Subject: Load-carrying leg frames for our hut and mast crews

Hello,

We supply mountain huts and radio masts on foot, with our own crews and our own repair workshop. Backs and knees are wearing out. We want a passive leg exoskeleton: a worn frame that leads the weight of a load on the back past the wearer's spine and legs into the ground. There is nowhere to charge anything, so no batteries. We need 200 a year.

The rated load is 35 kg for walking. While being loaded, with the wearer standing on both feet, the frame must hold 110 kg. It carries packs, jerrycans and boxes with a base of 250 x 200 mm, lashed with our 25 mm straps. The frame itself should weigh no more than 5.5 kg.

Crews share the sets, so one set must fit wearers from 155 to 190 cm and be refitted without tools. It goes on over work boots up to 85 mm wide just in front of the heel. Wearers climb steps and kneel: the thigh must rise by 80 degrees and the knee bend by 105. Arms have to swing past the hips, so the frame may be at most 520 mm wide on a standing wearer. With no load on, nothing may stand more than 120 mm behind the wearer's back, or nobody can sit in the truck.

The frames live outdoors in rain, mud and grit, and nobody will grease them on the trail. We pay for every repair ourselves. Worn joints and adjusters should be replaceable in our workshop with hand tools and a small press, without sending the frame away.

We are aiming at 4,500 euros a set, tooling included. How and where it is made is up to you.

Regards,
Head of equipment, crew operations

# The design

**What the legs of the frame have to carry**

1. **Load cases.** 35 kg is 343 N, and in walking one foot takes all of it. I allow 1.3 times that at heel strike. 110 kg is 1,079 N, shared by two feet. The load's centre lies 234 mm behind the ankles, so the frame tips back with 343 x 0.234 = 80 N m. The shoulders, about 0.4 m above the waist, hold that with some 200 N.

2. **One strut outside each leg.** A strut on both sides of the leg would be loaded more evenly. But at the narrowest hip setting the thigh cuffs come within about 25 mm of each other, so inner struts have no room. The single strut is bent sideways, and that governs the hip.

**Seven free axes a leg, and which of them may be a ball**

3. **Hip.** Abduction turns on an axle behind the pelvis, 54 mm from the middle and toed 15 degrees. Carried forward to the leg's plane, its axis lies 15 mm from the middle. The line from there to the ankle passes 170 mm inside the hip pin: 343 x 0.17 = 58 N m. A ball joint at the hip would be simpler, but cannot hold that. So flexion and swivel get separate hinges.

4. **Ankle.** The load line goes through the ankle, so a ball works there. An M6 rod end gives all three freedoms.

5. **Knee.** Its axis lies 11 mm behind the line from hip to ankle. The load presses the knee straight with 343 x 0.011 = 3.8 N m, onto a rubber plug and then metal. An axis ahead of the line would fold under load and need a latch at every step.

6. **Drives and cables.** There are none; the wearer moves every axis. The only cords are the laces of the four cuff dials.

**Joints that run dry in grit**

7. **Axle.** The load acts about 140 mm ahead of the axle's middle: 48 N m. Two PTFE-lined bushes of 25 x 10 at 12 mm centres take about 4 kN each, 16 MPa. The link has a trunnion of 22 in one piece, inside a steel cup, so the four M3 screws bear no bending.

8. **Hip pin.** It is 12 mm, pressed into a steel eye, and turns in a flanged bush in each cheek. 58 N m over 20 mm is 2.9 kN on each bush, about 31 MPa. A clevis of 24 mm would bring that to 46, so it is 28 mm wide. The knee uses the same pin diameter, with shorter bushes.

9. **Stops.** Abduction ends at 10 degrees in and 30 out, hip flexion at 15 back and 90 forward, swivel at 30 each way, the knee at 120. All are faces or pins in the joints.

**One set for many wearers**

10. **Leg length.** An 11 mm square rod slides in an 18 x 2 square tube. A friction clamp would depend on clean surfaces; a 5 mm steel pin in a row of holes does not. Even 1,079 N shears it with only 55 MPa. A sprung thumb lever draws it. Hip to knee goes from 409 to 484 mm, knee to floor from 467 to 572, in steps of 15.

11. **Rod material.** At its first hole the thigh rod has 52 N m on a section modulus of 176 mm³: 300 MPa. Standing under 110 kg it is 470 MPa before the leg's own bow, too close to the 500 of 7075. It is 42CrMo4 hardened to 46 HRC, yield about 1,300. The shank rod is much nearer the load line and stays 7075.

12. **Hip width.** The arms slide in closed sleeves and are pegged by a star knob in one of four holes: 394 to 430 mm between the hips. At the widest, 37 mm of arm stays inside.

**Back, shelf and boots**

13. **Back plate.** Carbon laminate would be lighter. At 200 a year and 4,500 euros I choose a plate pressed from 2 mm 5052, with an 8 mm 7075 stay from hub to shoulder straps. At the waist its window leaves 40 x 8 mm of metal, and the belt's two M5 holes take 10 of the 40: W = 320 mm³. An estimated 165 N m under 110 kg, with the wearer leaning forward by about 5 degrees, gives 516 MPa against 500 if the stay bears it alone. The window must narrow from 36 to 26 mm, which gives W = 427 mm³ and 390 MPa.

14. **Shelf.** A fixed shelf would stand about 255 mm behind the back. This one hinges up by 81 degrees; loaded, it lies on the hub.

15. **Foot.** A 4 mm aluminium plate runs under the boot, and an outside post carries the ankle ball. The ball's centre lies 3 mm beyond the plate's edge, so the boot's weight has to hold the plate down.

16. **Harness.** Belt and shoulder straps are screwed to the stay through spacers, so the foam back pad carries no strap load. Chest and waist have quick-release buckles.

**Making 200 sets a year**

- Milled 7075: hub, links, arms, knee forks and tongues, ankle sockets and posts. There is no tooling to pay off; inside corners get cutter radii. The shelf is 6061.
- Turned and milled 42CrMo4: eyes, barrels, axle cups. Hinge pins are turned and ground. Rods and square tubes are sawn from stock and drilled; the thigh rods are then hardened.
- Laser-cut sheet: back plate (then pressed), stay (then rolled), strut lids (then bent), sole plates.
- Injection moulding: strut housings in PA6-GF30 and stirrups in PA6, with 0.75 degrees of draft and no closed hollows.
- Printed PA12: levers, lock bodies, rod shoes, lace guides and trim, which are small and intricate.
- Cuff shells: polycarbonate sheet, cut and bent hot. Soft goods are cut and sewn.
- Links, axles, eyes, barrels, rods and locks are the same left and right, which keeps batches larger and spares fewer.
- Bought: bushes, rod ends, lacing dials, buckles, knobs, spring pins, screws.

**Assembly and service**

1. Press bushes into forks, arms, barrels and hub. Bond and pin the tubes to forks and tongues.
2. Close the struts with housings and lids; slide in rods and locks; try every hole.
3. Sew the cuffs on the bench and bond them on.
4. Join thigh and shank with the knee pin, then add barrel, arm, ankle and stirrup.
5. Build axles, links and shelf onto the hub. Screw on plate and stay, then slide the legs in.
6. Fit pad and harness, check ranges, weigh and proof-load.

For service, a leg comes off with its knob and one keeper screw. Driving out the lever's pin frees lock and rod. Hinge pins press out; at the knee the bonded cap comes off first.

**Check against the brief**

The model that follows has the 28 mm clevis, but none of the other changes named here. Prop, stay, fit, rig test and costing hold up its release; the weight waits for the buyer's answer.

- **35 kg walking: to be tested.** The weak spot is the seats of the hip bushes in the clevis. If the frame takes the whole load, I estimate that a 24 mm clevis would last about 200,000 strides, some 280 km. At 28 mm, with longer bushes, the pressure on the seats is a third lower; the rig has to show its life before release. Until then, inspect the cheeks of trial frames every 50,000 loaded strides.
- **110 kg on both feet: missed.** The thigh rod holds by the sums above. The stay doesn't as drawn, and with the narrower window only if the wearer leans forward. Upright, the shoulders would have to hold 1,079 x 0.234 / 0.4 = 630 N, and the stay alone would have 252 N m: 790 MPa as drawn and 590 with the narrower window, both past its yield. So the wearer must lean forward or be steadied. All of it on one foot brings the thigh rod to an estimated 1,230 MPa, with hardly any margin. Neither can be left to the wearer: during loading a folding prop under the shelf's rear edge must take half the load, 540 N, which is all it can take before the hinged shelf lifts. That leaves the legs 540 N, which one alone can carry, and 540 x 0.127 = 69 N m of tipping, less than in walking; the prop's length setting, folded place and mass have to be worked out.
- **5.5 kg: missed.** I estimate 6.3 kg; metal instead of laminate is the main cause. Will the buyer accept that, plus the prop, or should we price laminate parts? Plate and stay would weigh about 0.6 kg in laminate of the same thickness instead of 1.0, which is half the excess and not enough alone.
- **155 to 190 cm: missed at the short end.** Below about 167 cm the thigh is up to 30 mm too long, because the barrel meets the lock. The thigh's tube and housing must lose 30 mm, and its rod gain 30 mm and two holes. The cuff must lose height at its top, for moved down its shell would meet the shank's before 105 degrees; the dial's place and the rod's bow have to be worked out again. Nor is the back length shown to fit everyone: the shoulder straps are screwed to the stay at one height. The range they need has to be worked out, and a setting without tools added if one height can't cover it.
- **Refit without tools: met,** by levers, knobs, dials and buckles.
- **Boots of 85 mm: met,** 94 mm at the narrowest place.
- **Thigh 80, knee 105 degrees: met,** 90 and 120. The flexible cuff shells touch from about 108.
- **520 mm wide: met,** about 463 at the widest setting.
- **120 mm behind the back: met,** about 84 with the shelf folded, which leaves 36 for the folded prop.
- **Box base and straps: met.** The shelf is 276 wide and reaches 225 mm behind the plate; its slots are 26 mm long. A centred box 250 mm wide covers half the width of the side slots, which leaves 2.5 mm for the webbing.
- **Rain and grit, no grease: to be tested.** Bushes run dry and the tubes drain, but no joint is sealed.
- **Workshop repair: met for joints and locks.** The hub's bushes are reached only with belt and back plate off, and the lower swivel bush sits on a shoulder in its bore and needs a puller. Housings are bonded, so a cracked one means a new strut.
- **4,500 euros: not costed.** The pressed plate, parts common to both sides, milling without moulds and stock bushes serve it. Quotes for parts, press tool and moulds, spread over the sets, have to settle it.

design.py (build123d, millimetres) builds the pieces and their assembly, and ends with product, the parts list, where each made piece names the folder of its shop programs. Its other words: bodies: what moves as one, the first standing still; joins: how the copies of a body hold; joints: a tree, each at 0 in the pose drawn; stops: copies that meet at the end of a range; followers: pushed along until they touch; springs: their two ends; cables: drawn only; order: each copy with the way it comes from, and how far; show: about six seconds of the product at work; stands: false if it is held, hung or bolted down; mounted: what a wall, door or bench holds; bends: pressed aside as the other moves; carries: the load of its use; yearly: how many are made in a year; spec: the ratings, loads, sizes and flows of such a product; tools: tool points with their payload; tolerances: datums, sizes and fits that matter, by piece. Part 1 of 4:

FILE: design.py
"""Passive load-carrying leg exoskeleton. The wearer faces +y; sizes are those of the right side (+x)."""
from bisect import bisect
from collections import namedtuple
from functools import cache
from math import asin, atan2, copysign, cos, degrees, hypot, radians, sin, sqrt, tan

from build123d import *


# A hole: its mouth, its way in, its diameter and depth; a reamed or tapped one, a flat floor, a countersink's diameter.
Bore = namedtuple("Bore", "at along d depth kind sink", defaults=("drill", 0))
# A bend in a band: the flat before it, the skew of its line, its angle towards +z and its inner radius.
Fold = namedtuple("Fold", "flat skew angle radius")
PITCH = {3: 0.5, 4: 0.7, 5: 0.8, 6: 1}  # ISO metric coarse
CLEAR = {3: 3.4, 4: 4.5, 5: 5.5, 6: 6.6}
SINK = 2.24  # head of an ISO 10642 screw, in diameters
PLAY, PRESS = 0.03, 0.02  # a pin in its bush, and in the eye that it is pressed into

# ---- Axes and their ranges
BACK_AT = (0, -118, 1008)  # rear face of the back plate, level with the abduction axes
AXLE_AT, TOE, DROOP = (54, -28, 0), 15, 25  # from BACK_AT; the axes spread towards the rear, and the links slope down
HIP_AT, KNEE_AT, ANKLE_AT = (203, 0, 921), (198, -11, 482), (207, 0, 93)
ABDUCTION, FLEXION, SWIVEL, KNEE_BEND = (-10, 30), (-15, 90), 30, 120
ANKLE_FLEX, ANKLE_TILT = 25, 13  # the tilt is that of an ISO 12240-4 rod end, M6

# ---- Back plate; x from the middle, z from BACK_AT
PLATE_T = 2
PLATE_FLAT, PLATE_HALF = 40, 148
PLATE_ROWS = [(-100, 0, 20), (80, 0, 20), (130, -1, 18), (177, -3.5, 16), (225, -8, 14), (272, -12.5, 12), (322, -14.5, 12),
              (417, -11.5, 12), (482, -8, 13), (530, -5, 13)]  # z, y of the spine, how far the edges come forward
PLATE_EDGE = [(95, -56, 20), (148, 17, 20), (148, 95, 20), (82, 164, 25), (82, 237, 25), (147, 310, 20), (133, 474, 12),
              (68, 494, 10), (45, 483, 5), (38, 477, 5)]
PLATE_WINDOWS = [[(101, 459, 2), (68.5, 424, 2), (68.5, 465, 3), (75.5, 469, 3)],
                 [(117, 456, 2), (77, 413, 3), (77, 407, 3), (113, 353, 3), (125.5, 362, 3)],
                 [(69, 393, 2), (69, 268, 2), (112.5, 311, 5), (112.5, 330, 5)],
                 [(66, 147, 2), (66, 76, 2), (112, 99, 3)],
                 [(73, 61, 3), (106, 79, 3), (130, 50, 5), (130, 8, 2)]]
SLOT_W, SIDE_SLOT_W, TOP_SLOT_W = 5, 8, 2.4
LIFTER_SLOT, HANDLE_SLOT, SIDE_SLOT = ((84, 475), (108.5, 465.5)), ((56, 468), (74.5, 480)), ((118, 89.5), (135.5, 71))
CARGO_SLOTS = [((126, 321), (126, 349)), ((96, 12.5), (109.5, -4)), ((81, -38), (95, -21))]
RACK_X, RACK_Z, RACK_PITCH, RACK_SLOT = (27.5, 43.5), 359, 45.5, (29.5, 4.5)
BEAD_FLANK = 6
BEAD_ROWS = [(-100, 24, 0), (70, 24, 0), (77, 24, 0), (88, 16, 3), (108, 6.5, 3), (428, 6.5, 3), (446, 16, 3), (457, 24, 0), (465, 24, 0), (530, 24, 0)]  # z, half width, height
STRIP_H = 5
STRIP_EDGE = [(14, 87, 3), (33, 73, 1), (36, 76, 1), (12, 95, 10), (5, 108, 15), (5, 428, 15), (12, 438, 10), (35, 465, 1), (32, 467, 1), (13, 447, 3)]
HUB_SCREWS = [(x, z) for x in (-30, 30) for z in (-19, 21)]
# The stay takes the load's tipping moment from the hub to the shoulder straps. At the waist that is 165 N m with the greatest load: 390 MPa if the plate gave no help
BACKING, BACKING_FOLDS = (76, 58, 8), [Fold(121, 0, 6, 1100), Fold(42, 0, -8.2, 700)]  # its foot and bends
BACKING_STAY = [(38, 40, 20), (34, 95, 150), (30, 164, 300), (26, 235, 300), (20, 320, 300), (19, 375, 6), (55, 375, 5), (55, 390, 5)]  # half width, z
BACKING_WINDOWS = [(-20, 10, 36), (75, 222, 20), (236, 361, 26)]  # from z, to z, width
SHOULDER_ANCHORS, BELT_ANCHORS = [(27, 382.5), (47, 382.5)], [(28, 1)]  # x, z of the screws that hold the harness to the stay
ANCHOR_SPACER_D, ANCHOR_WASHER = 10, (15, 1.2)  # ISO 7093, M5
PAD_T = 12
PAD_EDGE = [(118, -64, 12), (118, -18, 30), (104, 67, 30), (95, 92, 30), (62, 142, 30), (62, 232, 30), (70, 267, 30), (108, 327, 30), (104, 410, 15), (70, 424, 30)]

# ---- Hub and shelf
HUB_EDGE = [(26, -30, 8), (63, -23, 6), (74, -8, 6), (74, 12.5, 0.4), (62, 12.5, 3.5), (62, 31, 3)]
HUB_SPINE, HUB_DEEP, HUB_FOOT, HUB_NOSE_Z = 38, 53, 30, 4  # depths behind the plate, and where the gusset's slope begins
GUSSET_AT, GUSSET_CHAMFER, CHEEK_H = -31, 4, 6  # the gusset's flank from the axle; height of the stop cheek
HUB_POCKETS = [(48, (-26, 27), 28), (56, (-12, 14), 28), (48, (-17, 27), 34.5), (44, (-6, 15.5), 42), (44, (2, 15.5), 48)]  # width, from z to z, depth
SHELF_PIVOT, SHELF_RISE, SHELF_FOLD = (0, -8.5, 24), 5, 81
SHELF_H, SHELF_DECK, SHELF_TIP, SHELF_TAPER_AT, EAR_R = 15, 1.2, 4, -60, 6
SHELF_EAR, SHELF_FRONT, SHELF_FLARE, SHELF_HALF, SHELF_L = (62.2, 73.3), -39, (-20, -110), 138, 218
RIB, RIB_PITCH, RIB_ROWS, RIB_R = 2, 34, (-44, -92, -134, -176), 5.5  # before the first row stands a solid beam, which lies on the hub
SHELF_SLOT = (26, 5)  # for the cargo straps
SHOULDER_D, SHOULDER_L, SHOULDER_SEAT = 6, 20, 8  # the shelf's pivots, ISO 7379, and how deep they stand in the hub
DETENT, DETENT_AT = (8, 10, 4), (69.6, -6.8)  # a rubber pad under each ear: the ear's corner has to pass over it before the folded shelf can drop

# ---- Hip. The leg stands as a strut from axle to ankle, so it is bent sideways at the hip: 58 N m with the rated load on one foot,
# 76 at heel strike, and 92 with the greatest load, which is a standing load
AXLE_D, AXLE_BUSH, AXLE_SPAN = 25, (28, 10), 22  # ISO 3547, one at each end of the hub's bore: 23 MPa at their outer edges
AXLE_FLANGE, AXLE_END_PLAY, WASHER_D, WASHER_T = (30, 2), 0.1, 31, 1
TRUNNION_D, TRUNNION_END, TRUNNION_FILLET, TRUNNION_LEAD = 22, -19, 1, 0.5  # one piece with the link; the axle is a steel cup over it
CAP_D, CAP_PCD, CAP_REACH, CAP_CHAMFER, CAP_FILLET = 27, 13, 46, 0.8, 1  # the raised back of the link
CAP_SCREW_L, CAP_SCREW_HEAD = 35, (5.5, 3)  # ISO 4762, M3
LINK_BOSS, LINK_Z, LINK_W, LINK_FILLET = 15, (WASHER_T, 13), 20, 3
LINK_TAIL = DROOP - ABDUCTION[0]  # the angle of the tail's flanks: one lies level against the hub's roof
BUFFER_AT, BUFFER_D = (-10, 16), 5  # the hanging leg rests on it, and squeezes it by 30% at the inward stop, which holds the pelvis up while the other foot is lifted
SLEEVE_Y, SLEEVE_Z, SLEEVE_W, SLEEVE_CHAMFER, SLEEVE_LEAD, ARM_PLAY = (28.5, 90), (-18, 6), 28, 1.5, 0.4, 0.1
ARM_Z, ARM_R, ARM_START, ARM_SCREW_Y, ARM_KNOB_Y = (-14, 0), 5, 38.5, 57, 74
KNOB_D, KNOB_L, KNOB_TURNS = 5, 12, 7
KNOB_HEAD, KNOB_COLLAR, KNOB_LOBES = (20, 9), (10, 3), 6
KEEPER_D, KEEPER_L, KEEPER_GROOVE = 4, 8, (4.2, 2.5)  # the arm screw stands 2 deep in a groove of the arm, whose closed end keeps the leg on
WIDTH_PITCH, WIDTH_SETTINGS, WIDTH_HOLE = 7, (-1, 0, 1, 2), (5.2, 4.5)  # the arms slide in their sleeves: 394, 406, 418 or 430 between the hips
NARROW_HOLE_DEEP = 1.5  # the hole of the narrowest setting is shallow: at the two widest it lies at or beyond the sleeve's mouth, where the arm is bent most
ARM_OUTER, ARM_INNER = (141, 25), (135, 14)  # y and radius of the first bend
ARM_SEAM = (129, 2.5, 0.25)  # across the back before that bend: y, diameter and depth of a round groove
NECK_W, NECK_L, NECK_LEAN, NECK_BENDS, NECK_FILLET, NECK_SQUARE = 16, 30, 19, (30, 18), 6, 15  # the arm's last length, where it carries 52 MPa of shear
CLEVIS_W, CLEVIS_R, CLEVIS_SLOT, CLEVIS_FLOOR, CLEVIS_FILLET = 28, 12, 12, -15, 3
CLEVIS_BACK, CLEVIS_BLEND, CLEVIS_TOP, CLEVIS_HEEL, CLEVIS_CHAMFER, CLEVIS_NOSE_R = -19, -27, 18.5, -15, 1.2, 6
PIN_D, PIN_BORE = 12, 6  # of hip and knee. Like a gudgeon pin it is pressed into its eye, and bears on the eye's whole width
PIN_SEAT = PIN_D - PLAY - PRESS
PIN_FIT, SEAT_FIT = "js5", "JS6"  # ISO 286, about the sizes as drawn: only its press fit keeps a pin in
HIP_BUSH_L, KNEE_BUSH_L, HINGE_FLANGE, FLANGE_RELIEF = 9, 7, 20, (15.6, 0.6)  # ISO 3547, one in each cheek: 40 MPa at the hip's outer edges
EYE_T, EYE_R, EYE_CORNER, EYE_FILLET, COLLAR_D, COLLAR_TOP, COLLAR_T = 9.9, 12, 10, 1, 23, -12.1, 3
EYE_BLANK = (27, -6)  # the diameter that the ring is cut from, and the height at which it has widened to that
STEM_D, STEM_FILLET, STEM_END = 15, 1.2, -46.5  # 175 MPa at the collar
STEM_BORE = (8, 19)  # it is drilled out where it is bent least
BARREL_D, BARREL_FOOT, BARREL_FLATS, BARREL_SEAT, BOND = 23, -65, (19, 14), 18, 0.06  # the thigh rod is pinned in its seat, and retaining compound fills the play
STOP_Z, STOP_PIN_D, STOP_SLOT_H = -42.5, 4, 4.6  # a pin through the barrel, and through a slot in the stem's end, ends the turn and keeps the lifted leg on
STEM_BUSHES, STEM_FLANGE, BUSH_FLOOR = (9, 10), 23, -40  # ISO 3547

# ---- Length locks; z from the mouth of the housing, outwards
ROD, ROD_R, ROD_PIN_AT, ROD_FIRST = 11, 2.5, 8, 16  # bright bar, h11; its pin lies within the mouth of its seat, and its first hole beyond
ROD_PITCH, ROD_HOLE_D, ROD_SINK, OVERRUN = 15, 5.1, 6.6, 1
# How deep a rod stands in its seat, its holes, the one that the pin stands in, and its tail beyond the last, with the holes that lighten that
Rod = namedtuple("Rod", "seat holes hole tail reliefs")
THIGH_ROD, SHANK_ROD = Rod(BARREL_SEAT, 6, 2, 89, 6), Rod(15, 10, 3, 39, 0)  # hip to knee 409 to 484, knee to floor 467 to 572; 100 of the thigh rod always stay in the spar
RELIEF_D, RELIEF_FROM, RELIEF_PITCH = 7, 18, 9
SPAR, SPAR_WALL, SPAR_SHORT = 18, 2, 3  # drawn tube, EN 754
SPIGOT, SPIGOT_L = 13.8, 28
SLIDE_PLAY, LINER_PLAY, LINER_L, SHOE_PLAY, SHOE_CAP = 0.25, 0.2, 41, 0.1, 3
LOCK_L, LOCK_PIN_Z, LOCK_PIN_D, LOCK_PIN_NOSE, LOCK_PIN_TAIL = 92, -15, 5, -1, -29
LOCK_BACK, LOCK_WAIST, LOCK_FLOOR, LOCK_GUIDE = -32.5, -22.5, -10.5, -18
LOCK_EDGE = [(-14, 0), (LOCK_BACK, -5, 3), (LOCK_BACK, -53, 15), (LOCK_WAIST, -75, 15), (LOCK_WAIST, -LOCK_L)]  # y, z
LEVER_PIVOT, LEVER_SWING, LEVER_W, LEVER_PAD_W, LEVER_Z, LEVER_UNDER = (-26, -48), 11, 10.6, 12.4, (-91, -9), -22
LEVER_PIN_HOLE = 3.2  # in housing and lid
LEVER_BACK = [(-34, LEVER_Z[1], 1.5), (-34, -55, 25), (-27, -75, 25), (-26.5, LEVER_Z[0], 1)]
SPRING_Z, SPRING_D, SPRING_WIRE, SPRING_COILS, SPRING_FREE, SPRING_CUP = -72, 8, 0.8, 5, 19.5, 2.5  # 12 N as fitted

# ---- Knee; from its axis
BOSS_R, FORK_W, FORK_SLOT, FORK_ROOF, FORK_SHOULDER, FORK_LIP = 18.5, 25, 12.1, 22, 28, 17.5
FORK_BODY, FORK_NECK_X, FORK_RELIEF, FORK_TOP = -7.2, 7.5, 48, 58
FORK_WINDOWS, FORK_WINDOW_D = [(2, 32), (9, 44)], 11  # y, z
TONGUE_T, TONGUE_R, TONGUE_SHOULDER, TONGUE_CRANK, TONGUE_END = 10, 16, -24, -86, -100
CRANK_FILLET = 3  # where fork and tongue step out to their spigots, on the side that every stride stretches
KNEE_PIN_L, KNEE_PAD, KNEE_PAD_Y, KNEE_GAP = 24, (4, 3), 19, 0.3  # the pad stands out of its pocket by the gap, so metal meets 1 degree past straight
KNEE_CAP_D, KNEE_CAP_H, KNEE_RECESS = 31, 1.5, (28, 0.4)
FORK_SCREWS, TONGUE_SCREWS = [(-1, 48), (13, 30)], [(12.5, -76), (12.5, -93)]  # y, z

WALL, DRAFT, LID_T, LID_R = 1.8, 0.75, 1.2, 3
FRONT, REAR, CROWN_AT, OUTSIDE, WING_T = 11.5, -24, -5, 11, 1.5
Strut = namedtuple("Strut", "way start mouth rows rim ear ribs wing_root wing_y wing_r wing_lean wing_z fin edge windows slots brace")
THIGH = Strut(
    way=1, start=FORK_SHOULDER + 0.3, mouth=343,
    rows=[(20, 7.3, 0.8), (62, OUTSIDE, 3), (85, OUTSIDE, 5.8), (222, OUTSIDE, 5.8), (250, OUTSIDE, 0.8), (350, OUTSIDE, 0.8)],  # z, outer face, fall of its crown
    rim=(-17.5, 218, 253), ear=[(FRONT, 208, 4), (30, 200, 6), (30, 95, 6), (FRONT, 80, 25)], ribs=(90, 125, 160, 195, 230),  # the lid's depth, joggle and ear
    wing_root=2.5, wing_y=29, wing_r=120, wing_lean=3, wing_z=171, fin=(76, 91, 236, 238),
    edge=[(25, 239.5), (56, 232.5, 300), (87.5, 231.5, 8), (88.5, 119, 8), (64.5, 112.5, 200), (37.5, 94, 35), (29, 73)],  # of the shell: degrees round the leg, z
    windows=[[(34.5, 216, 1.5), (37.5, 218.5, 1.5), (54, 185, 4), (54, 164, 4), (40.5, 128.5, 2), (36, 126, 1.5)],
             [(46.5, 219, 1.5), (64.5, 219, 2), (64.5, 201, 2), (55, 197, 2)], [(45.5, 121, 1.5), (63.5, 130, 2), (64.5, 150, 2), (55.5, 149, 2)]],
    slots=((70.5, 82), 152, 200), brace=[(38, 131), (62, 131), (62, 215), (38, 215)])
SHANK = Strut(
    way=-1, start=TONGUE_SHOULDER - 0.3, mouth=-299,
    rows=[(-306, OUTSIDE, 0.8), (-206, OUTSIDE, 0.8), (-180, 11.4, 3.3), (-130, 12, 3.9), (-105, 11.3, 3.2), (-85, 10.2, 2.1), (-66, 8.3, 0.8), (-48, 3, 0.8), (-30, -1.4, 0.8), (-16, -1.8, 0.8)],
    rim=(-14, -162, -192), ear=[(FRONT, -154, 4), (24, -148, 6), (24, -67, 6), (FRONT, -54, 25)], ribs=(-110, -145, -180),
    wing_root=5, wing_y=-3, wing_r=98.5, wing_lean=0, wing_z=-122, fin=(-200, -187, -69.5, -67.5),
    edge=[(13, -66.5), (50.5, -72.5, 300), (88.5, -75, 8), (88.5, -169.5, 8), (56, -174.5, 200), (20, -189, 30), (13, -201.5)],
    windows=[[(27, -87, 1.2), (31.5, -85, 1.2), (45.5, -114, 4), (45.5, -134, 4), (31.5, -156, 1.5), (27, -156, 1.5)],
             [(38.5, -82, 1.5), (60, -86, 2), (60, -102, 2), (47.5, -105, 2)], [(34.5, -166, 1.5), (60, -156, 2), (60, -142, 2), (47.5, -142, 2)]],
    slots=((68, 81), -147, -97), brace=[(29.5, -153), (57, -153), (57, -88), (29.5, -88)])
WING_SLOT, WING_MIDDLE = 2.5, 55
SHELL_RIB_T = 1.5  # the bars between a shell's windows stand proud; they are bonded on
FIN_END, FIN_T = -37, 2

# ---- Cuffs, in the frame of their strut. foot, top: z, y of the middle, half axes; edges: z at the strut, slopes along x and y; dial: heading and z; headings of the band's gap and of the guide
Cuff = namedtuple("Cuff", "side foot top edges dial opens guide")
THIGH_CUFF = Cuff(side=THIGH.rim[0] - LID_T, foot=(115, 4, 71, 89.5), top=(225, 1.5, 85, 93.5), edges=((119, 4, -0.5), (240, 8, -1.5)), dial=(40, 173), opens=100, guide=137)
SHANK_CUFF = Cuff(side=SHANK.rim[0] - LID_T, foot=(-179, -27, 61.5, 70), top=(-74, -24.5, 69.5, 75), edges=((-192, -1, -5), (-65, 11, -3.5)), dial=(55, -133), opens=108, guide=148)
BAND_T, LINING_T, BINDING, CUFF_CORNER, CUFF_FRONT_R = 1.5, 3, 5, 12, 62
LINING_GAP, LINING_OPENS = 8, 83
BAND_GAP = 55  # the dial takes it up: the lining's far end is left unsewn behind it, as a tongue that slides under the near one
CUSHION_H, CUSHION_T, CUSHION_RISE, CUSHION_FOLD = 144, 5, 1, Fold(9, 0, -20, 72)
MOUND = [(-7, 50, 92), (14, 47, 88), (22, 43, 68), (26, 40, 46)]  # height, width and length of the plate under a dial
SEWING_RIM = (5, 1.2)  # width and thickness of the flange that dial plate and guide are stitched through
MOUND_H, MOUND_WALL, GUIDE, SEAT_R = MOUND[-1][0], 1.8, (16, 46, 7), 78
DIAL_D, DIAL_BASE, DIAL_H, LACE_D, LACE_SPREAD = 34, 3, 12, 1, 30

# ---- Ankle and stirrup; the stirrup's sizes are from the floor under the ball
SOCKET, SOCKET_R, SOCKET_L, SOCKET_AT, SOCKET_SCREW_Z, FLUTE = 16, 1.5, 29, 15, 7, (4.5, 13, 6.5)
BALL_D, BALL_W, BALL_BORE, ROD_END_D, ROD_END_W, ROD_END_H = 12.7, 9, 6, 20, 6.75, 27
SPACER_L, SPACER_D = 3, (12, 8.5)  # the ankle screw clamps ball and spacer to the post
POST_FOOT, POST_NECK, POST_STEP, POST_PANEL, POST_SCREW_Y = (33, 14), (15, 10), 58, (21, 43, 1), 9
POST_POCKET = (25, (25, 54), 11)  # width, from z to z, and depth from the stirrup's side
TREAD_T, SOLE_T, CHEEK_T, CHEEK_X, FLANGE_X, SOLE_Y = 1.5, 2.5, 3.4, (-121, -19.5), -3, (-40, 29)
SOLE_PLATE_T = 4  # the post's foot: it runs under the boot, whose weight keeps it from rolling outwards (8 N m, 50 MPa)
SOLE_WINDOW, SOLE_SCREWS = [(-38, 10, 6), (-113, 25, 6)], [(-31, 26), (-100, 29)]  # x, and y to each side of the sole's middle
HEEL_Z, HEEL_Y = (38, 71), (-46, -61)
STIRRUP_UNDER = [(-90, HEEL_Z[0]), (-42, HEEL_Z[0], 8), *[(y, TREAD_T + SOLE_PLATE_T) for y in SOLE_Y], (34, 16, 20), (55, 40, 60)]  # y, z
LONG_STRAP = [(93, 70, 60), (143, 120, 3), (119, 144, 3), (85, 119, 40), (43, 82, 50), (8, HEEL_Z[1], 60)]
SHORT_STRAP = [(91, 72, 3), (66, 99, 3), (41, 80, 30), (12, HEEL_Z[1], 40)]
BRACE_TOP, BRACE_T, BRACE_H = 68, 2.6, 5
CHEEK_HOLES, CHEEK_HOLE_D = ((16, 34), (45, 56)), 4
BUCKLE_AT, BUCKLE_SLOPE, BOOT_BUCKLE, BUCKLE_SCREWS = (82, 90), 41, (32, 31, 8), (-5, 5)
BOOT_STRAP_W, BOOT_FOLDS, BOOT_TAIL = 25, [Fold(95.5, 0, 61, 6), Fold(1, 0, 58, 85), Fold(1, 0, 61, 6)], 86  # 285 long: the largest boot takes 220
RIVET_D, RIVET_HEADS, RIVET_RIM = 5, (8.5, 13), 0.6  # the strap swivels on a tubular rivet in the outer cheek's hole
TEETH, TOOTH_FIRST, TOOTH_PITCH, TOOTH_H, TOOTH_W = 5, 22, 8, 0.8, 30

# ---- Harness; each band runs along x, and its sizes are those of the flat. A fixed end goes round its bar, laps its own band and is bar-tacked there
WEB_T, COVER_T, PADDING_T = 1.5, 1.5, 5  # padded bands are a cover of cloth, sewn to foam
PADDED_T = COVER_T + PADDING_T
COMFORT_T, COMFORT_R, LUMBAR_PAD, YOKE_PAD = 10, 12, (2 * PLATE_FLAT, 104), (128, 60)  # self-adhesive foam over the anchor screws: squeezed to half, the padding still stands 3.7 above their heads
SIDE_W, CHEST_W, WAIST_W = 20, 25, 38
PLY = WEB_T + 0.1  # from one ply of doubled webbing to the next
BAR_R, LADDER_AT, NIP = 1.6, 12, 6  # a ladder lock's bars: the ladder bar from the fixed end's, and the end bar from the ladder bar
SLIDER_PITCH, SLIDER_DROP = 9, 3  # a slider's middle bar from the outer ones
STRAP_ON, STRAP_HEADING, STRAP_ROOT = (26, 396), 41, 22
STRAP_FOLDS, STRAP_TAIL = [Fold(135, -8, -40, 48.5), Fold(31, -26, -61, 77.5), Fold(29, -11, -44, 113.5), Fold(98, -1, -16, 204.5)], 78
STRAP_EDGES = [(0, -61, 13), (172, -27, 39), (322, 29, 90), (472, 55, 110), (582, 29, 75)]  # along, the two edges
STRAP_END = (13, 53)
TAB_ON, TAB_FOLDS, TAB_TAIL = (-30, 27), [Fold(32, 0, 10, 5), Fold(5, 0, 180, 1.6), Fold(2, 0, 20, 2), Fold(6, 0, -30, 2)], 27
SIDE_FREE, SIDE_RUN, SIDE_TAIL = (Fold(119, 52, 86, 30), 22), [Fold(11.5, -38, -62, 16), Fold(25.5, 34, -53, 16), Fold(30.5, 73, -110, 36), Fold(47.5, -2, -57, 10),
                                                               Fold(23, 0, -180, 1.6), Fold(25, 2, 57, 8.5)], 24
LIFTER_RISE, LIFTER_LANDING, LIFTER_LAP = [Fold(29, -55, -42, 10), Fold(19, 0, -28, 10)], [Fold(36, 35, -38, 10), Fold(14, 5, 12, 10)], 22
LIFTER_SLIDER_AT, LIFTER_FREE = 13, (Fold(46, 0, -22, 20), 36)  # its tail lets the lifter out by 30, or draws it in by 30
CHEST_AT, CHEST_LEAN, CHEST_BUCKLE_X, CHEST_BEND_X, CHEST_FOLD, CHEST_LAP, LOOP_R, LOOP_L = (191.5, 1407.5), 29, 33, 76, (-3, -12, 30), 42, 2.6, 10
CHEST_SLIDER_X, CHEST_FREE = -62, {1: 50, -1: 20}  # the right tail lets the chest strap out by 55, and the left slider by 40 more
BELT_Z, BELT_H, BELT_DROOP, BELT_CORNER = 1002, 114, 9, 20
BELT_SIDE, BELT_TAIL = [Fold(PLATE_FLAT, 0, -10, 280), Fold(9, 0, -80, 73.5), Fold(66, 0, -8, 300)], 66
WAIST_Z, WAIST_LAP, WAIST_OUT = 996, 42, 2
WAIST_SEWN, WAIST_FREE = 60, 250  # of the right strap: its free tail, outside the belt, sets the waist from 820 to 1,040
HANDLE_T, HANDLE_TOP, HANDLE_HOOK, GRIP = 2, 516, 2, (58, 20, 2)  # the grip: length, diameter, wall
HANDLE_RETURN, HANDLE_JOGGLE, HANDLE_LAP = 13, 50, 20  # up the front of the plate, over its edge, and along the leg
Buckle = namedtuple("Buckle", "strap w h length socket slot bar wall ring")
CHEST_BUCKLE, WAIST_BUCKLE = Buckle(CHEST_W, 31, 8, 49, 31, 3.5, 3.2, 1.4, 6), Buckle(WAIST_W, 43.5, 8.5, 63, 41, 2.8, 4, 1.5, 7.5)

X, Y, Z = Vector(1, 0, 0), Vector(0, 1, 0), Vector(0, 0, 1)
LOW = (Align.CENTER, Align.CENTER, Align.MIN)
TURNED = Rot(0, 0, 180)


# ==== Drawing aids

def sind(a):
    return sin(radians(a))


def cosd(a):
    return cos(radians(a))


def tand(a):
    return tan(radians(a))


def outline(corners, plane=Plane.XY):
    """A face through corners (u, v) or (u, v, radius)."""
    if sum(a[0] * b[1] - a[1] * b[0] for a, b in zip(corners, [*corners[1:], corners[0]])) < 0:
        corners = corners[::-1]
    with BuildSketch(plane) as face:
        Polygon(*[c[:2] for c in corners], align=None)
        for u, v, radius in (c for c in corners if len(c) > 2):
            fillet(face.vertices().sort_by_distance((u, v, 0))[0], radius)
    return face.sketch


def whole(half):
    """The corners of a symmetric outline from those of its right half."""
    return [*half, *[(-c[0], *c[1:]) for c in reversed(half)]]


def prism(corners, axis, start, end):
    """An outline drawn out along "x" (corners in y, z), "y" (in x, z) or "z"."""
    plane, way = {"x": (Plane.YZ.offset(start), X), "y": (Plane.XZ.offset(-start), Y), "z": (Plane.XY.offset(start), Z)}[axis]
    with BuildPart() as body:
        extrude(outline(corners, plane), amount=end - start, dir=way)
    return body.part


def block(xs, ys, zs):
    return Solid.make_box(*(abs(b - a) for a, b in (xs, ys, zs)), Plane((min(xs), min(ys), min(zs))))


def turned(corners, plane=Plane.XY):
    """An outline in radius and height, turned about the plane's normal."""
    with BuildPart() as body:
        revolve(outline(corners, Plane.XZ), axis=Axis.Z)
    return plane.location * body.part


def at(origin, normal):
    return Plane(origin, z_dir=normal).location


def across(place):
    """Where the left copy of a piece stands."""
    p = Plane(place)
    return Plane((-p.origin.X, p.origin.Y, p.origin.Z), (p.x_dir.X, -p.x_dir.Y, -p.x_dir.Z), (-p.z_dir.X, p.z_dir.Y, p.z_dir.Z)).location


def both(*places):
    return [p for place in places for p in (place, across(place))]


def mirrored(right):
    with BuildPart() as left:
        add(mirror(right, Plane.YZ, mode=Mode.PRIVATE))
    return left.part


def drilled(hole):
    """What a hole takes away. Below a thread the drill goes on."""
    r, depth = hole.d / 2, hole.depth
    mouth = [(hole.sink / 2, 0.5), (hole.sink / 2, 0), (r, r - hole.sink / 2)] if hole.sink else [(r, 0.5)]
    if hole.kind == "tap":
        core, end = r - PITCH[hole.d] / 2, depth + 3 * PITCH[hole.d]
        floor = [(core, -depth), (core, -end), (0, -end - 0.6 * core)]
    else:
        floor = [(0, -depth - (0.6 * r if hole.kind == "drill" else 0))]
    return turned([(0, 0.5), *mouth, (r, -depth), *floor], Plane(hole.at, z_dir=-Vector(hole.along)))


def drill(holes):
    for hole in holes:
        add(drilled(hole), mode=Mode.SUBTRACT)


def smooth(rows, z):
    """The values at z on curves that pass through the rows without overshooting them."""
    k = min(max(bisect([r[0] for r in rows], z) - 1, 0), len(rows) - 2)
    rates = [[(v - u) / (b[0] - a[0]) for u, v in zip(a[1:], b[1:])] for a, b in zip(rows, rows[1:])]
    slopes = [rates[0], *([2 * p * q / (p + q) if p * q > 0 else 0 for p, q in zip(a, b)] for a, b in zip(rates, rates[1:])), rates[-1]]
    h = rows[k + 1][0] - rows[k][0]
    t = (z - rows[k][0]) / h
    return [(1 + 2 * t) * (1 - t) ** 2 * a + t * (1 - t) ** 2 * h * p + t * t * (3 - 2 * t) * b + t * t * (t - 1) * h * q
            for a, b, p, q in zip(rows[k][1:], rows[k + 1][1:], slopes[k], slopes[k + 1])]


def steps(start, end, count):
    return [start + (end - start) * k / count for k in range(count + 1)]


def bend(fold, t, share=1.0):
    """From the start of a bend to a share of the way round it: the move, and the length used on the flat."""
    mid = fold.radius + t / 2
    arc, centre = radians(abs(fold.angle)) * mid * share, copysign(mid, fold.angle)
    move = Rot(0, 0, -fold.skew) * Pos(0, arc * tand(fold.skew), centre) * Rot(0, -fold.angle * share, 0) * Pos(0, 0, -centre) * Rot(0, 0, fold.skew)
    return move, arc / cosd(fold.skew)


def flats(folds, t):
    """Where each flat of a band begins: its frame, and how far along the blank."""
    found = [(Location(), 0)]
    for fold in folds:
        move, used = bend(fold, t)
        found.append((found[-1][0] * Pos(fold.flat, 0, 0) * move, found[-1][1] + fold.flat + used))
    return found


def webbing(folds, tail, width, t=WEB_T):
    """The blank of a plain band."""
    length = flats(folds, t)[-1][1] + tail
    return outline([(0, -width / 2), (length, -width / 2), (length, width / 2), (0, width / 2)])


def folded(blank, folds, t, layer=None):
    """A blank laid into its folds about its middle plane, or only a layer of it between two heights."""
    low, high = (Z * z for z in layer or (-t / 2, t / 2))
    rest, lengths, starts = blank.face(), [], flats(folds, t)
    for fold, (frame, begin), (_, end) in zip(folds, starts, starts[1:]):
        ahead, line = (cosd(fold.skew), -sind(fold.skew), 0), Vector(sind(fold.skew), cosd(fold.skew), 0)
        flat = rest.split(Plane((begin + fold.flat, 0, 0), z_dir=ahead), Keep.BOTTOM)
        lengths.append(frame * Solid.extrude(Pos(low - X * begin) * flat, high - low))
        sections = []
        for share in steps(0, 1, max(4, round(abs(fold.angle) / 15))):
            move, used = bend(fold, t, share)
            middle = X * (begin + fold.flat + used)
            a, b = (Vector(v) - middle for v in rest.intersect(Edge.make_line(middle - line * 400, middle + line * 400)).vertices().sort_by(Axis.Y))
            sections.append(frame * Pos(fold.flat, 0, 0) * move * Wire.make_polygon([a + low, b + low, b + high, a + high]))
        lengths.append(Solid.make_loft(sections))
        rest = rest.split(Plane((end, 0, 0), z_dir=ahead), Keep.TOP)
    lengths.append(starts[-1][0] * Solid.extrude(Pos(low - X * starts[-1][1]) * rest, high - low))
    with BuildPart() as band:
        add(lengths[0].fuse(*lengths[1:], tol=0.001))
    return band.part


# ==== Back plate, pad and trim

def plate_y(x, z):
    spine, rise = smooth(PLATE_ROWS, z)
    radius = ((PLATE_HALF - PLATE_FLAT) ** 2 + rise ** 2) / (2 * rise)
    return spine + radius - sqrt(radius ** 2 - max(abs(x) - PLATE_FLAT, 0) ** 2)


@cache
def before_plate(depth, bead=False):
    """All that lies more than depth in front of the plate's rear face, with or without the bead that stiffens its spine."""
    sections, wide = [], PLATE_HALF + 25 - depth / 4
    for z in steps(PLATE_ROWS[0][0] + depth / 4, PLATE_ROWS[-1][0] - depth / 4, 126 if bead else 30):
        spine, rise = smooth(PLATE_ROWS, z)
        radius, y = ((PLATE_HALF - PLATE_FLAT) ** 2 + rise ** 2) / (2 * rise) - depth, spine + depth
        edge = y + radius - sqrt(radius ** 2 - (wide - PLATE_FLAT) ** 2)
        top, height = smooth(BEAD_ROWS, z)
        top -= depth * height / 10
        with BuildLine() as section:
            for side in (-1, 1):
                if bead:
                    Bezier(*[(side * (top + BEAD_FLANK * k / 3), y - height * (k < 2), z) for k in range(4)])
                    Line((side * (top + BEAD_FLANK), y, z), (side * PLATE_FLAT, y, z))
                TangentArc((side * PLATE_FLAT, y, z), (side * wide, edge, z), tangent=X * side)
            Line((-top, y - height, z), (top, y - height, z)) if bead else Line((-PLATE_FLAT, y, z), (PLATE_FLAT, y, z))
            Polyline((wide, edge, z), (wide, 90 - depth, z), (-wide, 90 - depth, z), (-wide, edge, z))
        sections.append(section.wire())
    return Solid.make_loft(sections)


def slot(ends, width):
    with BuildSketch(Plane.XZ) as face:
        SlotCenterPoint(((ends[0][0] + ends[1][0]) / 2, (ends[0][1] + ends[1][1]) / 2), ends[1], width)
    return face.sketch


def plate_slots():
    """The slots of the right side, as their ends and width."""
    reach = (RACK_SLOT[0] - RACK_SLOT[1]) / 2
    rack = [(((x, z - reach), (x, z + reach)), RACK_SLOT[1]) for x in RACK_X for z in (RACK_Z - RACK_PITCH, RACK_Z, RACK_Z + RACK_PITCH)]
    return [*rack, (SIDE_SLOT, SIDE_SLOT_W), *[(ends, SLOT_W) for ends in CARGO_SLOTS], *[(ends, TOP_SLOT_W) for ends in (LIFTER_SLOT, HANDLE_SLOT)]]


PLATE_HOLES = [Bore((x, 0, z), Y, CLEAR[6], PLATE_T + 1) for x, z in HUB_SCREWS]


def make_back_plate():
    with BuildPart() as plate:
        add(prism(whole(PLATE_EDGE), "y", -30, 45))
        add(before_plate(0, True), mode=Mode.INTERSECT)
        add(before_plate(PLATE_T, True), mode=Mode.SUBTRACT)
        right = [outline(window, Plane.XZ).face() for window in PLATE_WINDOWS] + [slot(*sizes).face() for sizes in plate_slots()]
        extrude([*right, *[face.mirror(Plane.YZ) for face in right]], amount=50, both=True, mode=Mode.SUBTRACT)
        drill(PLATE_HOLES)
    return plate.part


def make_spine_strip():
    with BuildPart() as strip:
        add(prism(whole(STRIP_EDGE), "y", -30, 10))
        add(before_plate(-STRIP_H), mode=Mode.INTERSECT)
        add(before_plate(0, True), mode=Mode.SUBTRACT)
        add(SHELF * Rot(-SHELF_FOLD, 0, 0) * block((-50, 50), (-100, 0), (0, SHELF_H / 2)), mode=Mode.SUBTRACT)  # the folded shelf lies flat on its foot
    return strip.part


BACKING_Z = (HUB_SCREWS[0][1] + HUB_SCREWS[1][1]) / 2
BACKING_FOOT = BACKING_Z - BACKING[1] / 2
BACKING_PLACE = Plane((0, PLATE_T + BACKING[2] / 2, BACKING_FOOT), Z, -Y).location
BACKING_EDGE = whole([(BACKING[0] / 2, BACKING_FOOT, 6), *BACKING_STAY])


def backing_blank():
    with BuildSketch() as blank:
        add(outline([(z - BACKING_FOOT, x, r) for x, z, r in BACKING_EDGE]))
        for low, high, width in BACKING_WINDOWS:
            with Locations(((low + high) / 2 - BACKING_FOOT, 0)):
                RectangleRounded(high - low, width, 8, mode=Mode.SUBTRACT)
    return blank.sketch


def anchor(x, z):
    """A frame on the stay's front face, with z towards the wearer."""
    frame, begin = [flat for flat in flats(BACKING_FOLDS, BACKING[2]) if flat[1] <= z - BACKING_FOOT][-1]
    return frame * at((z - BACKING_FOOT - begin, -x, -BACKING[2] / 2), -Z)


ANCHORS = [anchor(side * x, z) for x, z in SHOULDER_ANCHORS + BELT_ANCHORS for side in (1, -1)]
BACKING_HOLES = [*[Bore((z - BACKING_FOOT, x, -BACKING[2] / 2), Z, CLEAR[6], BACKING[2] + 1) for x, z in HUB_SCREWS],
                 *[Bore(place.position, -Plane(place).z_dir, 5, BACKING[2] + 2, "tap") for place in ANCHORS]]
ANCHOR_SPACER_L = PAD_T - BACKING[2]
ANCHOR_GRIP = ANCHOR_SPACER_L + 0.9 * COVER_T  # the washer squeezes the cloth


def make_backing_plate():
    half = folded(backing_blank().face().split(Plane.XZ), BACKING_FOLDS, BACKING[2])
    with BuildPart() as stay:
        add(half)
        mirror(about=Plane.XZ)
        drill(BACKING_HOLES)
    return stay.part


def pad_recess():
    """The room of the backing plate's stay."""
    with BuildPart() as room:
        with BuildSketch(Plane.XZ.offset(30)):
            add(outline(BACKING_EDGE))
            offset(amount=2)
        extrude(amount=50, dir=Y)
        add(before_plate(PLATE_T + BACKING[2] + 0.6), mode=Mode.SUBTRACT)
    return room.part


def pad_outside():
    """The pad's drafted outline, with holes for the heads of the hub's screws and for the harness's spacers."""
    with BuildPart() as pad:
        with BuildSketch(Plane.XZ.offset(20)):
            add(outline(whole(PAD_EDGE)))
            with Locations(HUB_SCREWS + whole(SHOULDER_ANCHORS + BELT_ANCHORS)):
                Circle(ANCHOR_SPACER_D / 2 + 1, mode=Mode.SUBTRACT)
        extrude(amount=65, dir=Y, taper=1)
    return pad.part


def make_back_pad():
    with BuildPart() as pad:
        add(pad_outside())
        add(before_plate(PLATE_T), mode=Mode.INTERSECT)
        add(before_plate(PLATE_T + PAD_T), mode=Mode.SUBTRACT)
        add(pad_recess(), mode=Mode.SUBTRACT)
    return pad.part


# ==== Hub, shelf and hips

BACK = Pos(BACK_AT)
AXLE = Plane(AXLE_AT, (cosd(TOE), sind(TOE), 0), (sind(TOE), -cosd(TOE), 0)).location  # on the hub: x outwards, y up, z along the axis
LINK = AXLE * Rot(0, 0, -90 - DROOP)  # on the hub: y along the link
SHELF = Pos(SHELF_PIVOT) * Rot(-SHELF_RISE, 0, 0)
HIP = Pos(HIP_AT)
CAP_SCREWS = [(CAP_PCD / 2 * cosd(a), CAP_PCD / 2 * sind(a)) for a in range(0, 360, 90)]


def on(place, *holes):
    """Holes that are given in a frame of their own."""
    p = Plane(place)
    return [h._replace(at=p.from_local_coords(Vector(h.at)), along=p.from_local_coords(Vector(h.along)) - p.origin) for h in holes]


def hub_rest(y):
    """The height of the face that the shelf lies on."""
    return SHELF_PIVOT[2] - SHELF_H / 2 / cosd(SHELF_RISE) + (SHELF_PIVOT[1] - y) * tand(SHELF_RISE)


def hub_recess():
    """The room of one link. Its tail meets the roof at one end of the swing and the ledge below at the other."""
    slope = LINK_TAIL + DROOP - ABDUCTION[1]
    under = lambda x: -LINK_BOSS / cosd(slope) - x * tand(slope)
    cheek = [(-3, 40), (-3, LINK_BOSS), (-25, LINK_BOSS, 3.5), (-25, under(-25), 3.5), (-9, under(-9)), (-24, -40), (45, -40), (45, 40)]
    with BuildPart() as room:
        add(prism(cheek, "z", 0, CHEEK_H))
        add(block((GUSSET_AT, 45), (-40, 40), (CHEEK_H, 50)))
        with Locations(BUFFER_AT):
            Cylinder(BUFFER_D / 2, CHEEK_H, align=LOW)
        Cylinder(WASHER_D / 2 + 0.5, CHEEK_H, align=LOW)
    return room.part


AXLE_HOLES = [Bore((0, 0, 0), -Z, AXLE_BUSH[0], AXLE_SPAN + 1, "ream", AXLE_BUSH[0] + 0.6), Bore((0, 0, -AXLE_SPAN - 12), Z, WASHER_D + 1, 12, "flat")]
HUB_HOLES = [Bore((x, 0, z), -Y, 6, 12, "tap", 6.4) for x, z in HUB_SCREWS]
HUB_HOLES += [hole for place in both(AXLE) for hole in on(place, *AXLE_HOLES)]
PIVOT_SEATS = [Bore((side * HUB_EDGE[-1][0], *SHELF_PIVOT[1:]), X * -side, SHOULDER_D, SHOULDER_SEAT, "flat") for side in (1, -1)]
PIVOT_THREADS = [Bore(Vector(seat.at) + seat.along * SHOULDER_SEAT, seat.along, 5, 11, "tap") for seat in PIVOT_SEATS]


GUSSET_SLOPE = Vector(0, HUB_FOOT - HUB_DEEP, HUB_NOSE_Z - HUB_EDGE[0][1])
GUSSET = Plane((0, -HUB_DEEP, HUB_NOSE_Z), X, X.cross(GUSSET_SLOPE))


def gusset_edge():
    """A frame on the edge between the gusset's slope and its right flank: y up the edge, z out of the slope."""
    flank = Plane(AXLE * Plane.YZ.offset(GUSSET_AT).location)
    return Plane(flank.intersect(Axis(GUSSET.origin, X)), flank.z_dir - GUSSET.z_dir * flank.z_dir.dot(GUSSET.z_dir), GUSSET.z_dir)


def make_hub():
    top, foot = HUB_EDGE[-1][1], HUB_EDGE[0][1]
    wall = (top - hub_rest(-HUB_SPINE)) * tand(SHELF_RISE) - HUB_SPINE
    with BuildPart() as hub:
        add(prism(whole(HUB_EDGE), "y", -HUB_DEEP, 0))
        side = [(0, foot), (0, top), (wall, top), (-HUB_SPINE, hub_rest(-HUB_SPINE)), (-HUB_DEEP, hub_rest(-HUB_DEEP)), (-HUB_DEEP, HUB_NOSE_Z), (-HUB_FOOT, foot)]
        add(prism(side, "x", -80, 80), mode=Mode.INTERSECT)
        add([AXLE * hub_recess(), mirrored(AXLE * hub_recess())], mode=Mode.SUBTRACT)
        bevel = gusset_edge().location * prism([(-GUSSET_CHAMFER - 1, 1), (0, -GUSSET_CHAMFER), (GUSSET_CHAMFER + 1, 1)], "y", -HUB_DEEP, HUB_FOOT)
        add([bevel, mirrored(bevel)], mode=Mode.SUBTRACT)
        for width, zs, depth in HUB_POCKETS:
            add(prism(whole([(width / 2, z, 6.5) for z in zs]), "y", -depth, 0), mode=Mode.SUBTRACT)
        drill(HUB_HOLES + PIVOT_SEATS + PIVOT_THREADS)
    return hub.part


def make_shelf_detent():
    with BuildPart() as pad:
        with BuildSketch():
            RectangleRounded(*DETENT[:2], 0.5)
        extrude(amount=DETENT[2])
    return pad.part


SHELF_EDGE = [(SHELF_EAR[0], SHELF_FRONT, 5.5), (SHELF_EAR[0], SHELF_H / 2), (SHELF_EAR[1], SHELF_H / 2), (SHELF_EAR[1], SHELF_FLARE[0], 12),
              (SHELF_HALF, SHELF_FLARE[1], 20), (SHELF_HALF, -SHELF_L, 4)]
SHELF_HOLES = [Bore((side * SHELF_EAR[1], 0, 0), X * -side, 6.1, SHELF_EAR[1] - SHELF_EAR[0] + 1) for side in (-1, 1)]


def shelf_pockets():
    """The fields between the ribs, and the strap slots along the rim."""
    flare = (SHELF_HALF - SHELF_EAR[1]) / (SHELF_FLARE[0] - SHELF_FLARE[1])
    rim = lambda y: min(SHELF_EAR[1] + (SHELF_FLARE[0] - y) * flare - 1.5 * RIB, SHELF_HALF - RIB)
    rows, fields = (*RIB_ROWS, RIB / 2 - SHELF_L), []
    for front, back in zip(rows, rows[1:]):
        front, back = front - RIB / 2, back + RIB / 2
        for k in range(SHELF_HALF // RIB_PITCH):
            inner, outer = k * RIB_PITCH + RIB / 2, (k + 1) * RIB_PITCH - RIB / 2
            near = min(outer, rim(front))
            if near - inner > 2.4 * RIB_R:
                fields.append([(inner, front, RIB_R), (near, front, RIB_R), (min(outer, rim(back)), back, RIB_R), (inner, back, RIB_R)])
            elif rim(back) - inner > 4 * RIB_R:
                fields.append([(inner, back + (rim(back) - inner) / flare, RIB_R), (rim(back), back, RIB_R), (inner, back, RIB_R)])
    fields += [[(-x, y, r) for x, y, r in field] for field in fields]
    with BuildSketch() as slots:
        with Locations([(k * RIB_PITCH / 2, 12 - SHELF_L) for k in (-5, -1, 1, 5)]):
            SlotOverall(*SHELF_SLOT)
        with Locations([(side * (SHELF_HALF - 13), (a + b) / 2) for side in (-1, 1) for a, b in zip(rows[-3:], rows[-2:])]):
            SlotOverall(*SHELF_SLOT, rotation=90)
    return [outline(field).face() for field in fields], slots.sketch


def make_shelf():
    half = SHELF_H / 2
    fields, slots = shelf_pockets()
    with BuildPart() as shelf:
        add(prism(whole(SHELF_EDGE), "z", -half, half))
        side = [(half, half, EAR_R), (-SHELF_L, half), (-SHELF_L, half - SHELF_TIP), (SHELF_TAPER_AT, -half), (half, -half, EAR_R)]
        add(prism(side, "x", -SHELF_HALF, SHELF_HALF), mode=Mode.INTERSECT)
        extrude([Pos(0, 0, half - SHELF_DECK) * field for field in fields], amount=-SHELF_H, mode=Mode.SUBTRACT)
        extrude(slots, amount=SHELF_H, both=True, mode=Mode.SUBTRACT)
        drill(SHELF_HOLES)
    return shelf.part


AXLE_MOUTH, AXLE_SHOULDER = LINK_Z[0] - 0.2, -AXLE_SPAN - WASHER_T - AXLE_END_PLAY
AXLE_END = AXLE_SHOULDER - AXLE_FLANGE[1]
AXLE_OUTSIDE = [(AXLE_D / 2 - 0.4, AXLE_MOUTH), ((AXLE_D - PLAY) / 2, AXLE_MOUTH - 0.4), ((AXLE_D - PLAY) / 2, AXLE_SHOULDER), (AXLE_FLANGE[0] / 2, AXLE_SHOULDER),
                (AXLE_FLANGE[0] / 2, AXLE_END + 0.8), (AXLE_FLANGE[0] / 2 - 0.8, AXLE_END)]

AXLE_INSIDE = [(TRUNNION_D / 2 + 0.7, AXLE_MOUTH), (TRUNNION_D / 2, AXLE_MOUTH - 0.7), (TRUNNION_D / 2, TRUNNION_END)]
AXLE_THREADS = [Bore((x, y, AXLE_END), Z, 3, TRUNNION_END - AXLE_END + 1.5, "tap") for x, y in CAP_SCREWS]


def make_hip_axle():
    """The journal. The trunnion fills it under both bushes, so its screws bear no moment: they draw its floor up against the trunnion's end."""
    with BuildPart() as axle:
        add(turned([*AXLE_OUTSIDE, (0, AXLE_END), (0, TRUNNION_END), *AXLE_INSIDE[::-1]]))
        drill(AXLE_THREADS)
    return axle.part


def make_thrust_washer():
    with BuildPart() as washer:
        with BuildSketch():
            Circle(WASHER_D / 2)
            Circle(AXLE_D / 2 + 0.15, mode=Mode.SUBTRACT)
        extrude(amount=WASHER_T)
    return washer.part


CAP_SEATS = [Bore((x, y, LINK_Z[1]), -Z, CAP_SCREW_HEAD[0] + 0.5, CAP_SCREW_HEAD[1], "flat") for x, y in CAP_SCREWS]
CAP_HOLES = [Bore((x, y, LINK_Z[1]), -Z, CLEAR[3], LINK_Z[1] - TRUNNION_END + 0.5) for x, y in CAP_SCREWS]
SLEEVE_HOLES = [Bore((0, y, SLEEVE_Z[1]), -Z, d, SLEEVE_Z[1] - ARM_Z[1] + 2, "tap") for y, d in ((ARM_SCREW_Y, KEEPER_D), (ARM_KNOB_Y, KNOB_D))]
WIDTH_RANGE = (WIDTH_SETTINGS[0] * WIDTH_PITCH - 0.5, WIDTH_SETTINGS[-1] * WIDTH_PITCH + 0.5)
SLEEVE_FLOOR = ARM_START + WIDTH_RANGE[0]


def link_outside():
    level = lambda shapes, z: shapes.filter_by(Plane.XY).filter_by_position(Axis.Z, z - 0.01, z + 0.01)
    with BuildPart() as link:
        with BuildSketch(Plane.XY.offset(SLEEVE_Z[0])) as plan:
            Circle(LINK_BOSS)
            flank = (LINK_BOSS * cosd(LINK_TAIL), -LINK_BOSS * sind(LINK_TAIL))
            add(outline([(0, 0), (-flank[0], flank[1]), (0, -LINK_BOSS / sind(LINK_TAIL), 4), flank]))
            add(outline(whole([(SLEEVE_W / 2, 0), (SLEEVE_W / 2, SLEEVE_Y[1], 2)])))
            fillet(plan.vertices().filter_by_position(Axis.Y, 1, LINK_BOSS), 20)
        extrude(amount=SLEEVE_Z[1] - SLEEVE_Z[0])
        chamfer(link.faces().sort_by(Axis.Z)[0].edges(), SLEEVE_CHAMFER)
        add(prism([(-30, LINK_Z[0]), (SLEEVE_Y[0], LINK_Z[0], LINK_FILLET), (SLEEVE_Y[0], -30), (-30, -30)], "x", -20, 20), mode=Mode.SUBTRACT)
        r = (TRUNNION_D - PLAY) / 2
        add(turned([(0, TRUNNION_END), (r - TRUNNION_LEAD, TRUNNION_END), (r, TRUNNION_END + TRUNNION_LEAD), (r, LINK_Z[0], TRUNNION_FILLET), (r + 2, LINK_Z[0]), (0, SLEEVE_Z[1] - 1)]))
        with BuildSketch(Plane.XY.offset(SLEEVE_Z[1])) as cap:
            Circle(CAP_D / 2)
            add(outline(whole([(LINK_W / 2, 0), (LINK_W / 2, CAP_REACH, 3)])))
            fillet(cap.vertices().filter_by_position(Axis.Y, 1, CAP_D / 2), 16)
        extrude(amount=LINK_Z[1] - SLEEVE_Z[1])
        fillet(level(link.faces(), SLEEVE_Z[1])[0].inner_wires()[0].edges(), CAP_FILLET)
        chamfer(level(link.faces(), LINK_Z[1])[0].edges(), CAP_CHAMFER)
    return link.part


def make_hip_link():
    """It has 120 MPa at the trunnion's root and at the mouth of the closed sleeve, which takes the arm's bending and twist.
    The knob's screw pegs the arm, and presses its play away; seven turns out it frees it, and stays in its thread."""
    with BuildPart() as link:
        add(link_outside())
        with BuildSketch(Plane.XZ.offset(-SLEEVE_Y[1])):
            with Locations((0, sum(ARM_Z) / 2)):
                RectangleRounded(LINK_W + ARM_PLAY, ARM_Z[1] - ARM_Z[0] + ARM_PLAY, ARM_R + ARM_PLAY / 2)
        extrude(amount=SLEEVE_Y[1] - SLEEVE_FLOOR, mode=Mode.SUBTRACT)
        chamfer(link.faces().sort_by(Axis.Y)[-1].inner_wires()[0].edges(), SLEEVE_LEAD)
        drill(CAP_SEATS + CAP_HOLES + SLEEVE_HOLES)
    return link.part


def cheek_holes(outer, slot, depth):
    """The seat of a hinge's bushes through both cheeks, and the reliefs under their flanges."""
    return [Bore((outer, 0, 0), -X, PIN_D + 2, depth, "ream"), *[Bore((side * slot / 2, 0, 0), X * side, *FLANGE_RELIEF, "flat") for side in (1, -1)]]


ARM_END = (BACK * LINK).inverse() * HIP  # the hip's frame as the arm sees it
NECK = Pos(0, *tuple((ARM_END * Pos(0, CLEVIS_BACK, (CLEVIS_TOP - CLEVIS_R) / 2 + 1)).position)[1:]) * Rot(NECK_LEAN - 90, 0, 0)  # y runs into the clevis, z outwards
ARM_HOLES = [Bore((0, ARM_KNOB_Y - k * WIDTH_PITCH, ARM_Z[1]), -Z, WIDTH_HOLE[0], NARROW_HOLE_DEEP if k < 0 else WIDTH_HOLE[1], "drill", WIDTH_HOLE[0] + 0.6) for k in WIDTH_SETTINGS]
KEEPER_Y = (ARM_SCREW_Y - WIDTH_RANGE[1] - KEEPER_D / 2, ARM_KNOB_Y - WIDTH_PITCH + KEEPER_D / 2)  # the groove runs out in a hole
CLEVIS_UNDER = -CLEVIS_R / cosd(FLEXION[0]) + CLEVIS_HEEL * tand(FLEXION[0])
CLEVIS_HOLES = on(ARM_END, *cheek_holes(CLEVIS_W / 2, CLEVIS_SLOT, CLEVIS_W + 1))


def on_neck(y, z, *radius):
    """A corner of the arm's outline that is given from its neck."""
    return (*tuple((NECK * Pos(0, y, z)).position)[1:], *radius)


def arm_side(side, start, *beyond):
    """The corners along the outer (1) or inner (-1) side of the arm, and on through places of its neck."""
    (y, radius), z, bend_r = (ARM_OUTER, ARM_Z[1], NECK_BENDS[0]) if side > 0 else (ARM_INNER, ARM_Z[0], NECK_BENDS[1])
    return [(start, z), (y, z, radius), on_neck(-NECK_L, side * NECK_W / 2, bend_r), *[on_neck(u, side * v, *r) for u, v, *r in beyond]]


def clevis_outside():
    """The eye's collar meets the flat in front when the thigh is level, and the heel below when it is drawn back."""
    with BuildPart() as clevis:
        with BuildSketch(Plane.YZ):
            Circle(CLEVIS_R)
            add(outline([(0, 0), (CLEVIS_R, 0), (CLEVIS_R, CLEVIS_R, CLEVIS_NOSE_R), (CLEVIS_BLEND - 2, CLEVIS_TOP), (CLEVIS_BLEND - 2, CLEVIS_UNDER), (CLEVIS_HEEL, CLEVIS_UNDER, 6),
                         (CLEVIS_R * sind(FLEXION[0]), -CLEVIS_R * cosd(FLEXION[0]))]))
        extrude(amount=CLEVIS_W / 2, both=True)
        chamfer([edge for k in (0, -1) for edge in clevis.faces().sort_by(Axis.X)[k].edges()], CLEVIS_CHAMFER)
    return clevis.part


@cache
def arm_bar():
    """The arm with the block that its clevis is cut from. The rounding of its edges runs out before that block."""
    half, head = LINK_W / 2, (NECK.inverse() * ARM_END * clevis_outside()).bounding_box()
    wide, long = round(max(head.max.Z, -head.min.Z) + 1), round(head.max.Y + 1)
    run_out = [(0, -ARM_R - 1), (1.98, -ARM_R - 1), (1.98, -0.02, ARM_R), (ARM_R + 2.1, -0.02), (ARM_R + 2.1, 1), (0, 1)]
    with BuildPart() as neck:
        side = [(-NECK_SQUARE, NECK_W / 2), (0, NECK_W / 2, NECK_FILLET), (0, wide), (long, wide)]
        add(prism([*side, *[(y, -z, *r) for y, z, *r in side[::-1]]], "x", round(head.min.X - 0.5), round(head.max.X + 0.5)))
        for x in (-half, half):
            add(prism([(x, -NECK_L), (x, 0, CLEVIS_FILLET), (2 * x, 0), (2 * x, -NECK_L)], "z", -2 * wide, 2 * wide), mode=Mode.SUBTRACT)
        for x, z in ((x, z) for x in (-1, 1) for z in (-1, 1)):
            add(turned(run_out, Plane((x * half, -NECK_SQUARE, z * (NECK_W / 2 + 2)), Y * -1, X * x)), mode=Mode.SUBTRACT)
    with BuildPart() as bar:
        sides = [arm_side(side, ARM_START, (-NECK_SQUARE, NECK_W / 2)) for side in (1, -1)]
        add(prism(sides[0] + sides[1][::-1], "x", -half, half))
        ends = [bar.faces().sort_by(axis)[0] for axis in (Axis.Y, Axis.Z)]
        fillet([edge for k in (0, -1) for edge in bar.faces().sort_by(Axis.X)[k].edges() if not any(edge in end.edges() for end in ends)], ARM_R)
        add(NECK * neck.part)
        with BuildSketch(Plane.XY.offset(ARM_Z[1])):
            with Locations((0, sum(KEEPER_Y) / 2)):
                SlotOverall(KEEPER_Y[1] - KEEPER_Y[0], KEEPER_GROOVE[0], rotation=90)
        extrude(amount=-KEEPER_GROOVE[1], mode=Mode.SUBTRACT)
        y, d, deep = ARM_SEAM
        with Locations((0, y, ARM_Z[1] + d / 2 - deep)):
            Cylinder(d / 2, LINK_W, rotation=(0, 90, 0), mode=Mode.SUBTRACT)
    return bar.part


@cache
def make_right_hip_arm():
    with BuildPart() as arm:
        add(arm_bar())
        add(ARM_END * (block((-40, 40), (CLEVIS_BLEND, 40), (-40, 40)) - clevis_outside()), mode=Mode.SUBTRACT)
        add(ARM_END * prism(whole([(CLEVIS_SLOT / 2, CLEVIS_FLOOR, CLEVIS_FILLET), (CLEVIS_SLOT / 2, 20)]), "z", -20, 20), mode=Mode.SUBTRACT)
        drill(ARM_HOLES + CLEVIS_HOLES)
    return arm.part


def make_left_hip_arm():
    return mirrored(make_right_hip_arm())


def pin_profile(length):
    """The outside of a hinge pin."""
    r = (PIN_D - PLAY) / 2
    half = [(r - 0.5, length / 2), (r, length / 2 - 0.5)]
    return [*half, *[(u, -v) for u, v in reversed(half)]]


def hinge_pin(length):
    """Ground from bar that is sold quenched and tempered. It is fast in the eye or tongue, and turns in the bushes of both cheeks."""
    with BuildPart() as pin:
        add(turned([*pin_profile(length), (PIN_BORE / 2, -length / 2), (PIN_BORE / 2, length / 2)]))
    return pin.part


def make_hip_pin():
    return hinge_pin(CLEVIS_W)


COLLAR_Z = COLLAR_TOP - COLLAR_T
STOP_SLOT_W = round(STEM_D * sind(SWIVEL + degrees(asin(STOP_PIN_D / STEM_D))) + 0.1, 1)
EYE_HOLES = [Bore((EYE_T / 2, 0, 0), -X, PIN_SEAT, EYE_T + 1, "ream", PIN_D + 0.4)]
STEM_PROFILE = [(0, STEM_END), (STEM_D / 2 - 0.5, STEM_END), ((STEM_D - PLAY) / 2, STEM_END + 0.5), ((STEM_D - PLAY) / 2, COLLAR_Z, STEM_FILLET), (COLLAR_D / 2, COLLAR_Z),
                (COLLAR_D / 2, COLLAR_TOP + EYE_FILLET), (EYE_BLANK[0] / 2, EYE_BLANK[1])]
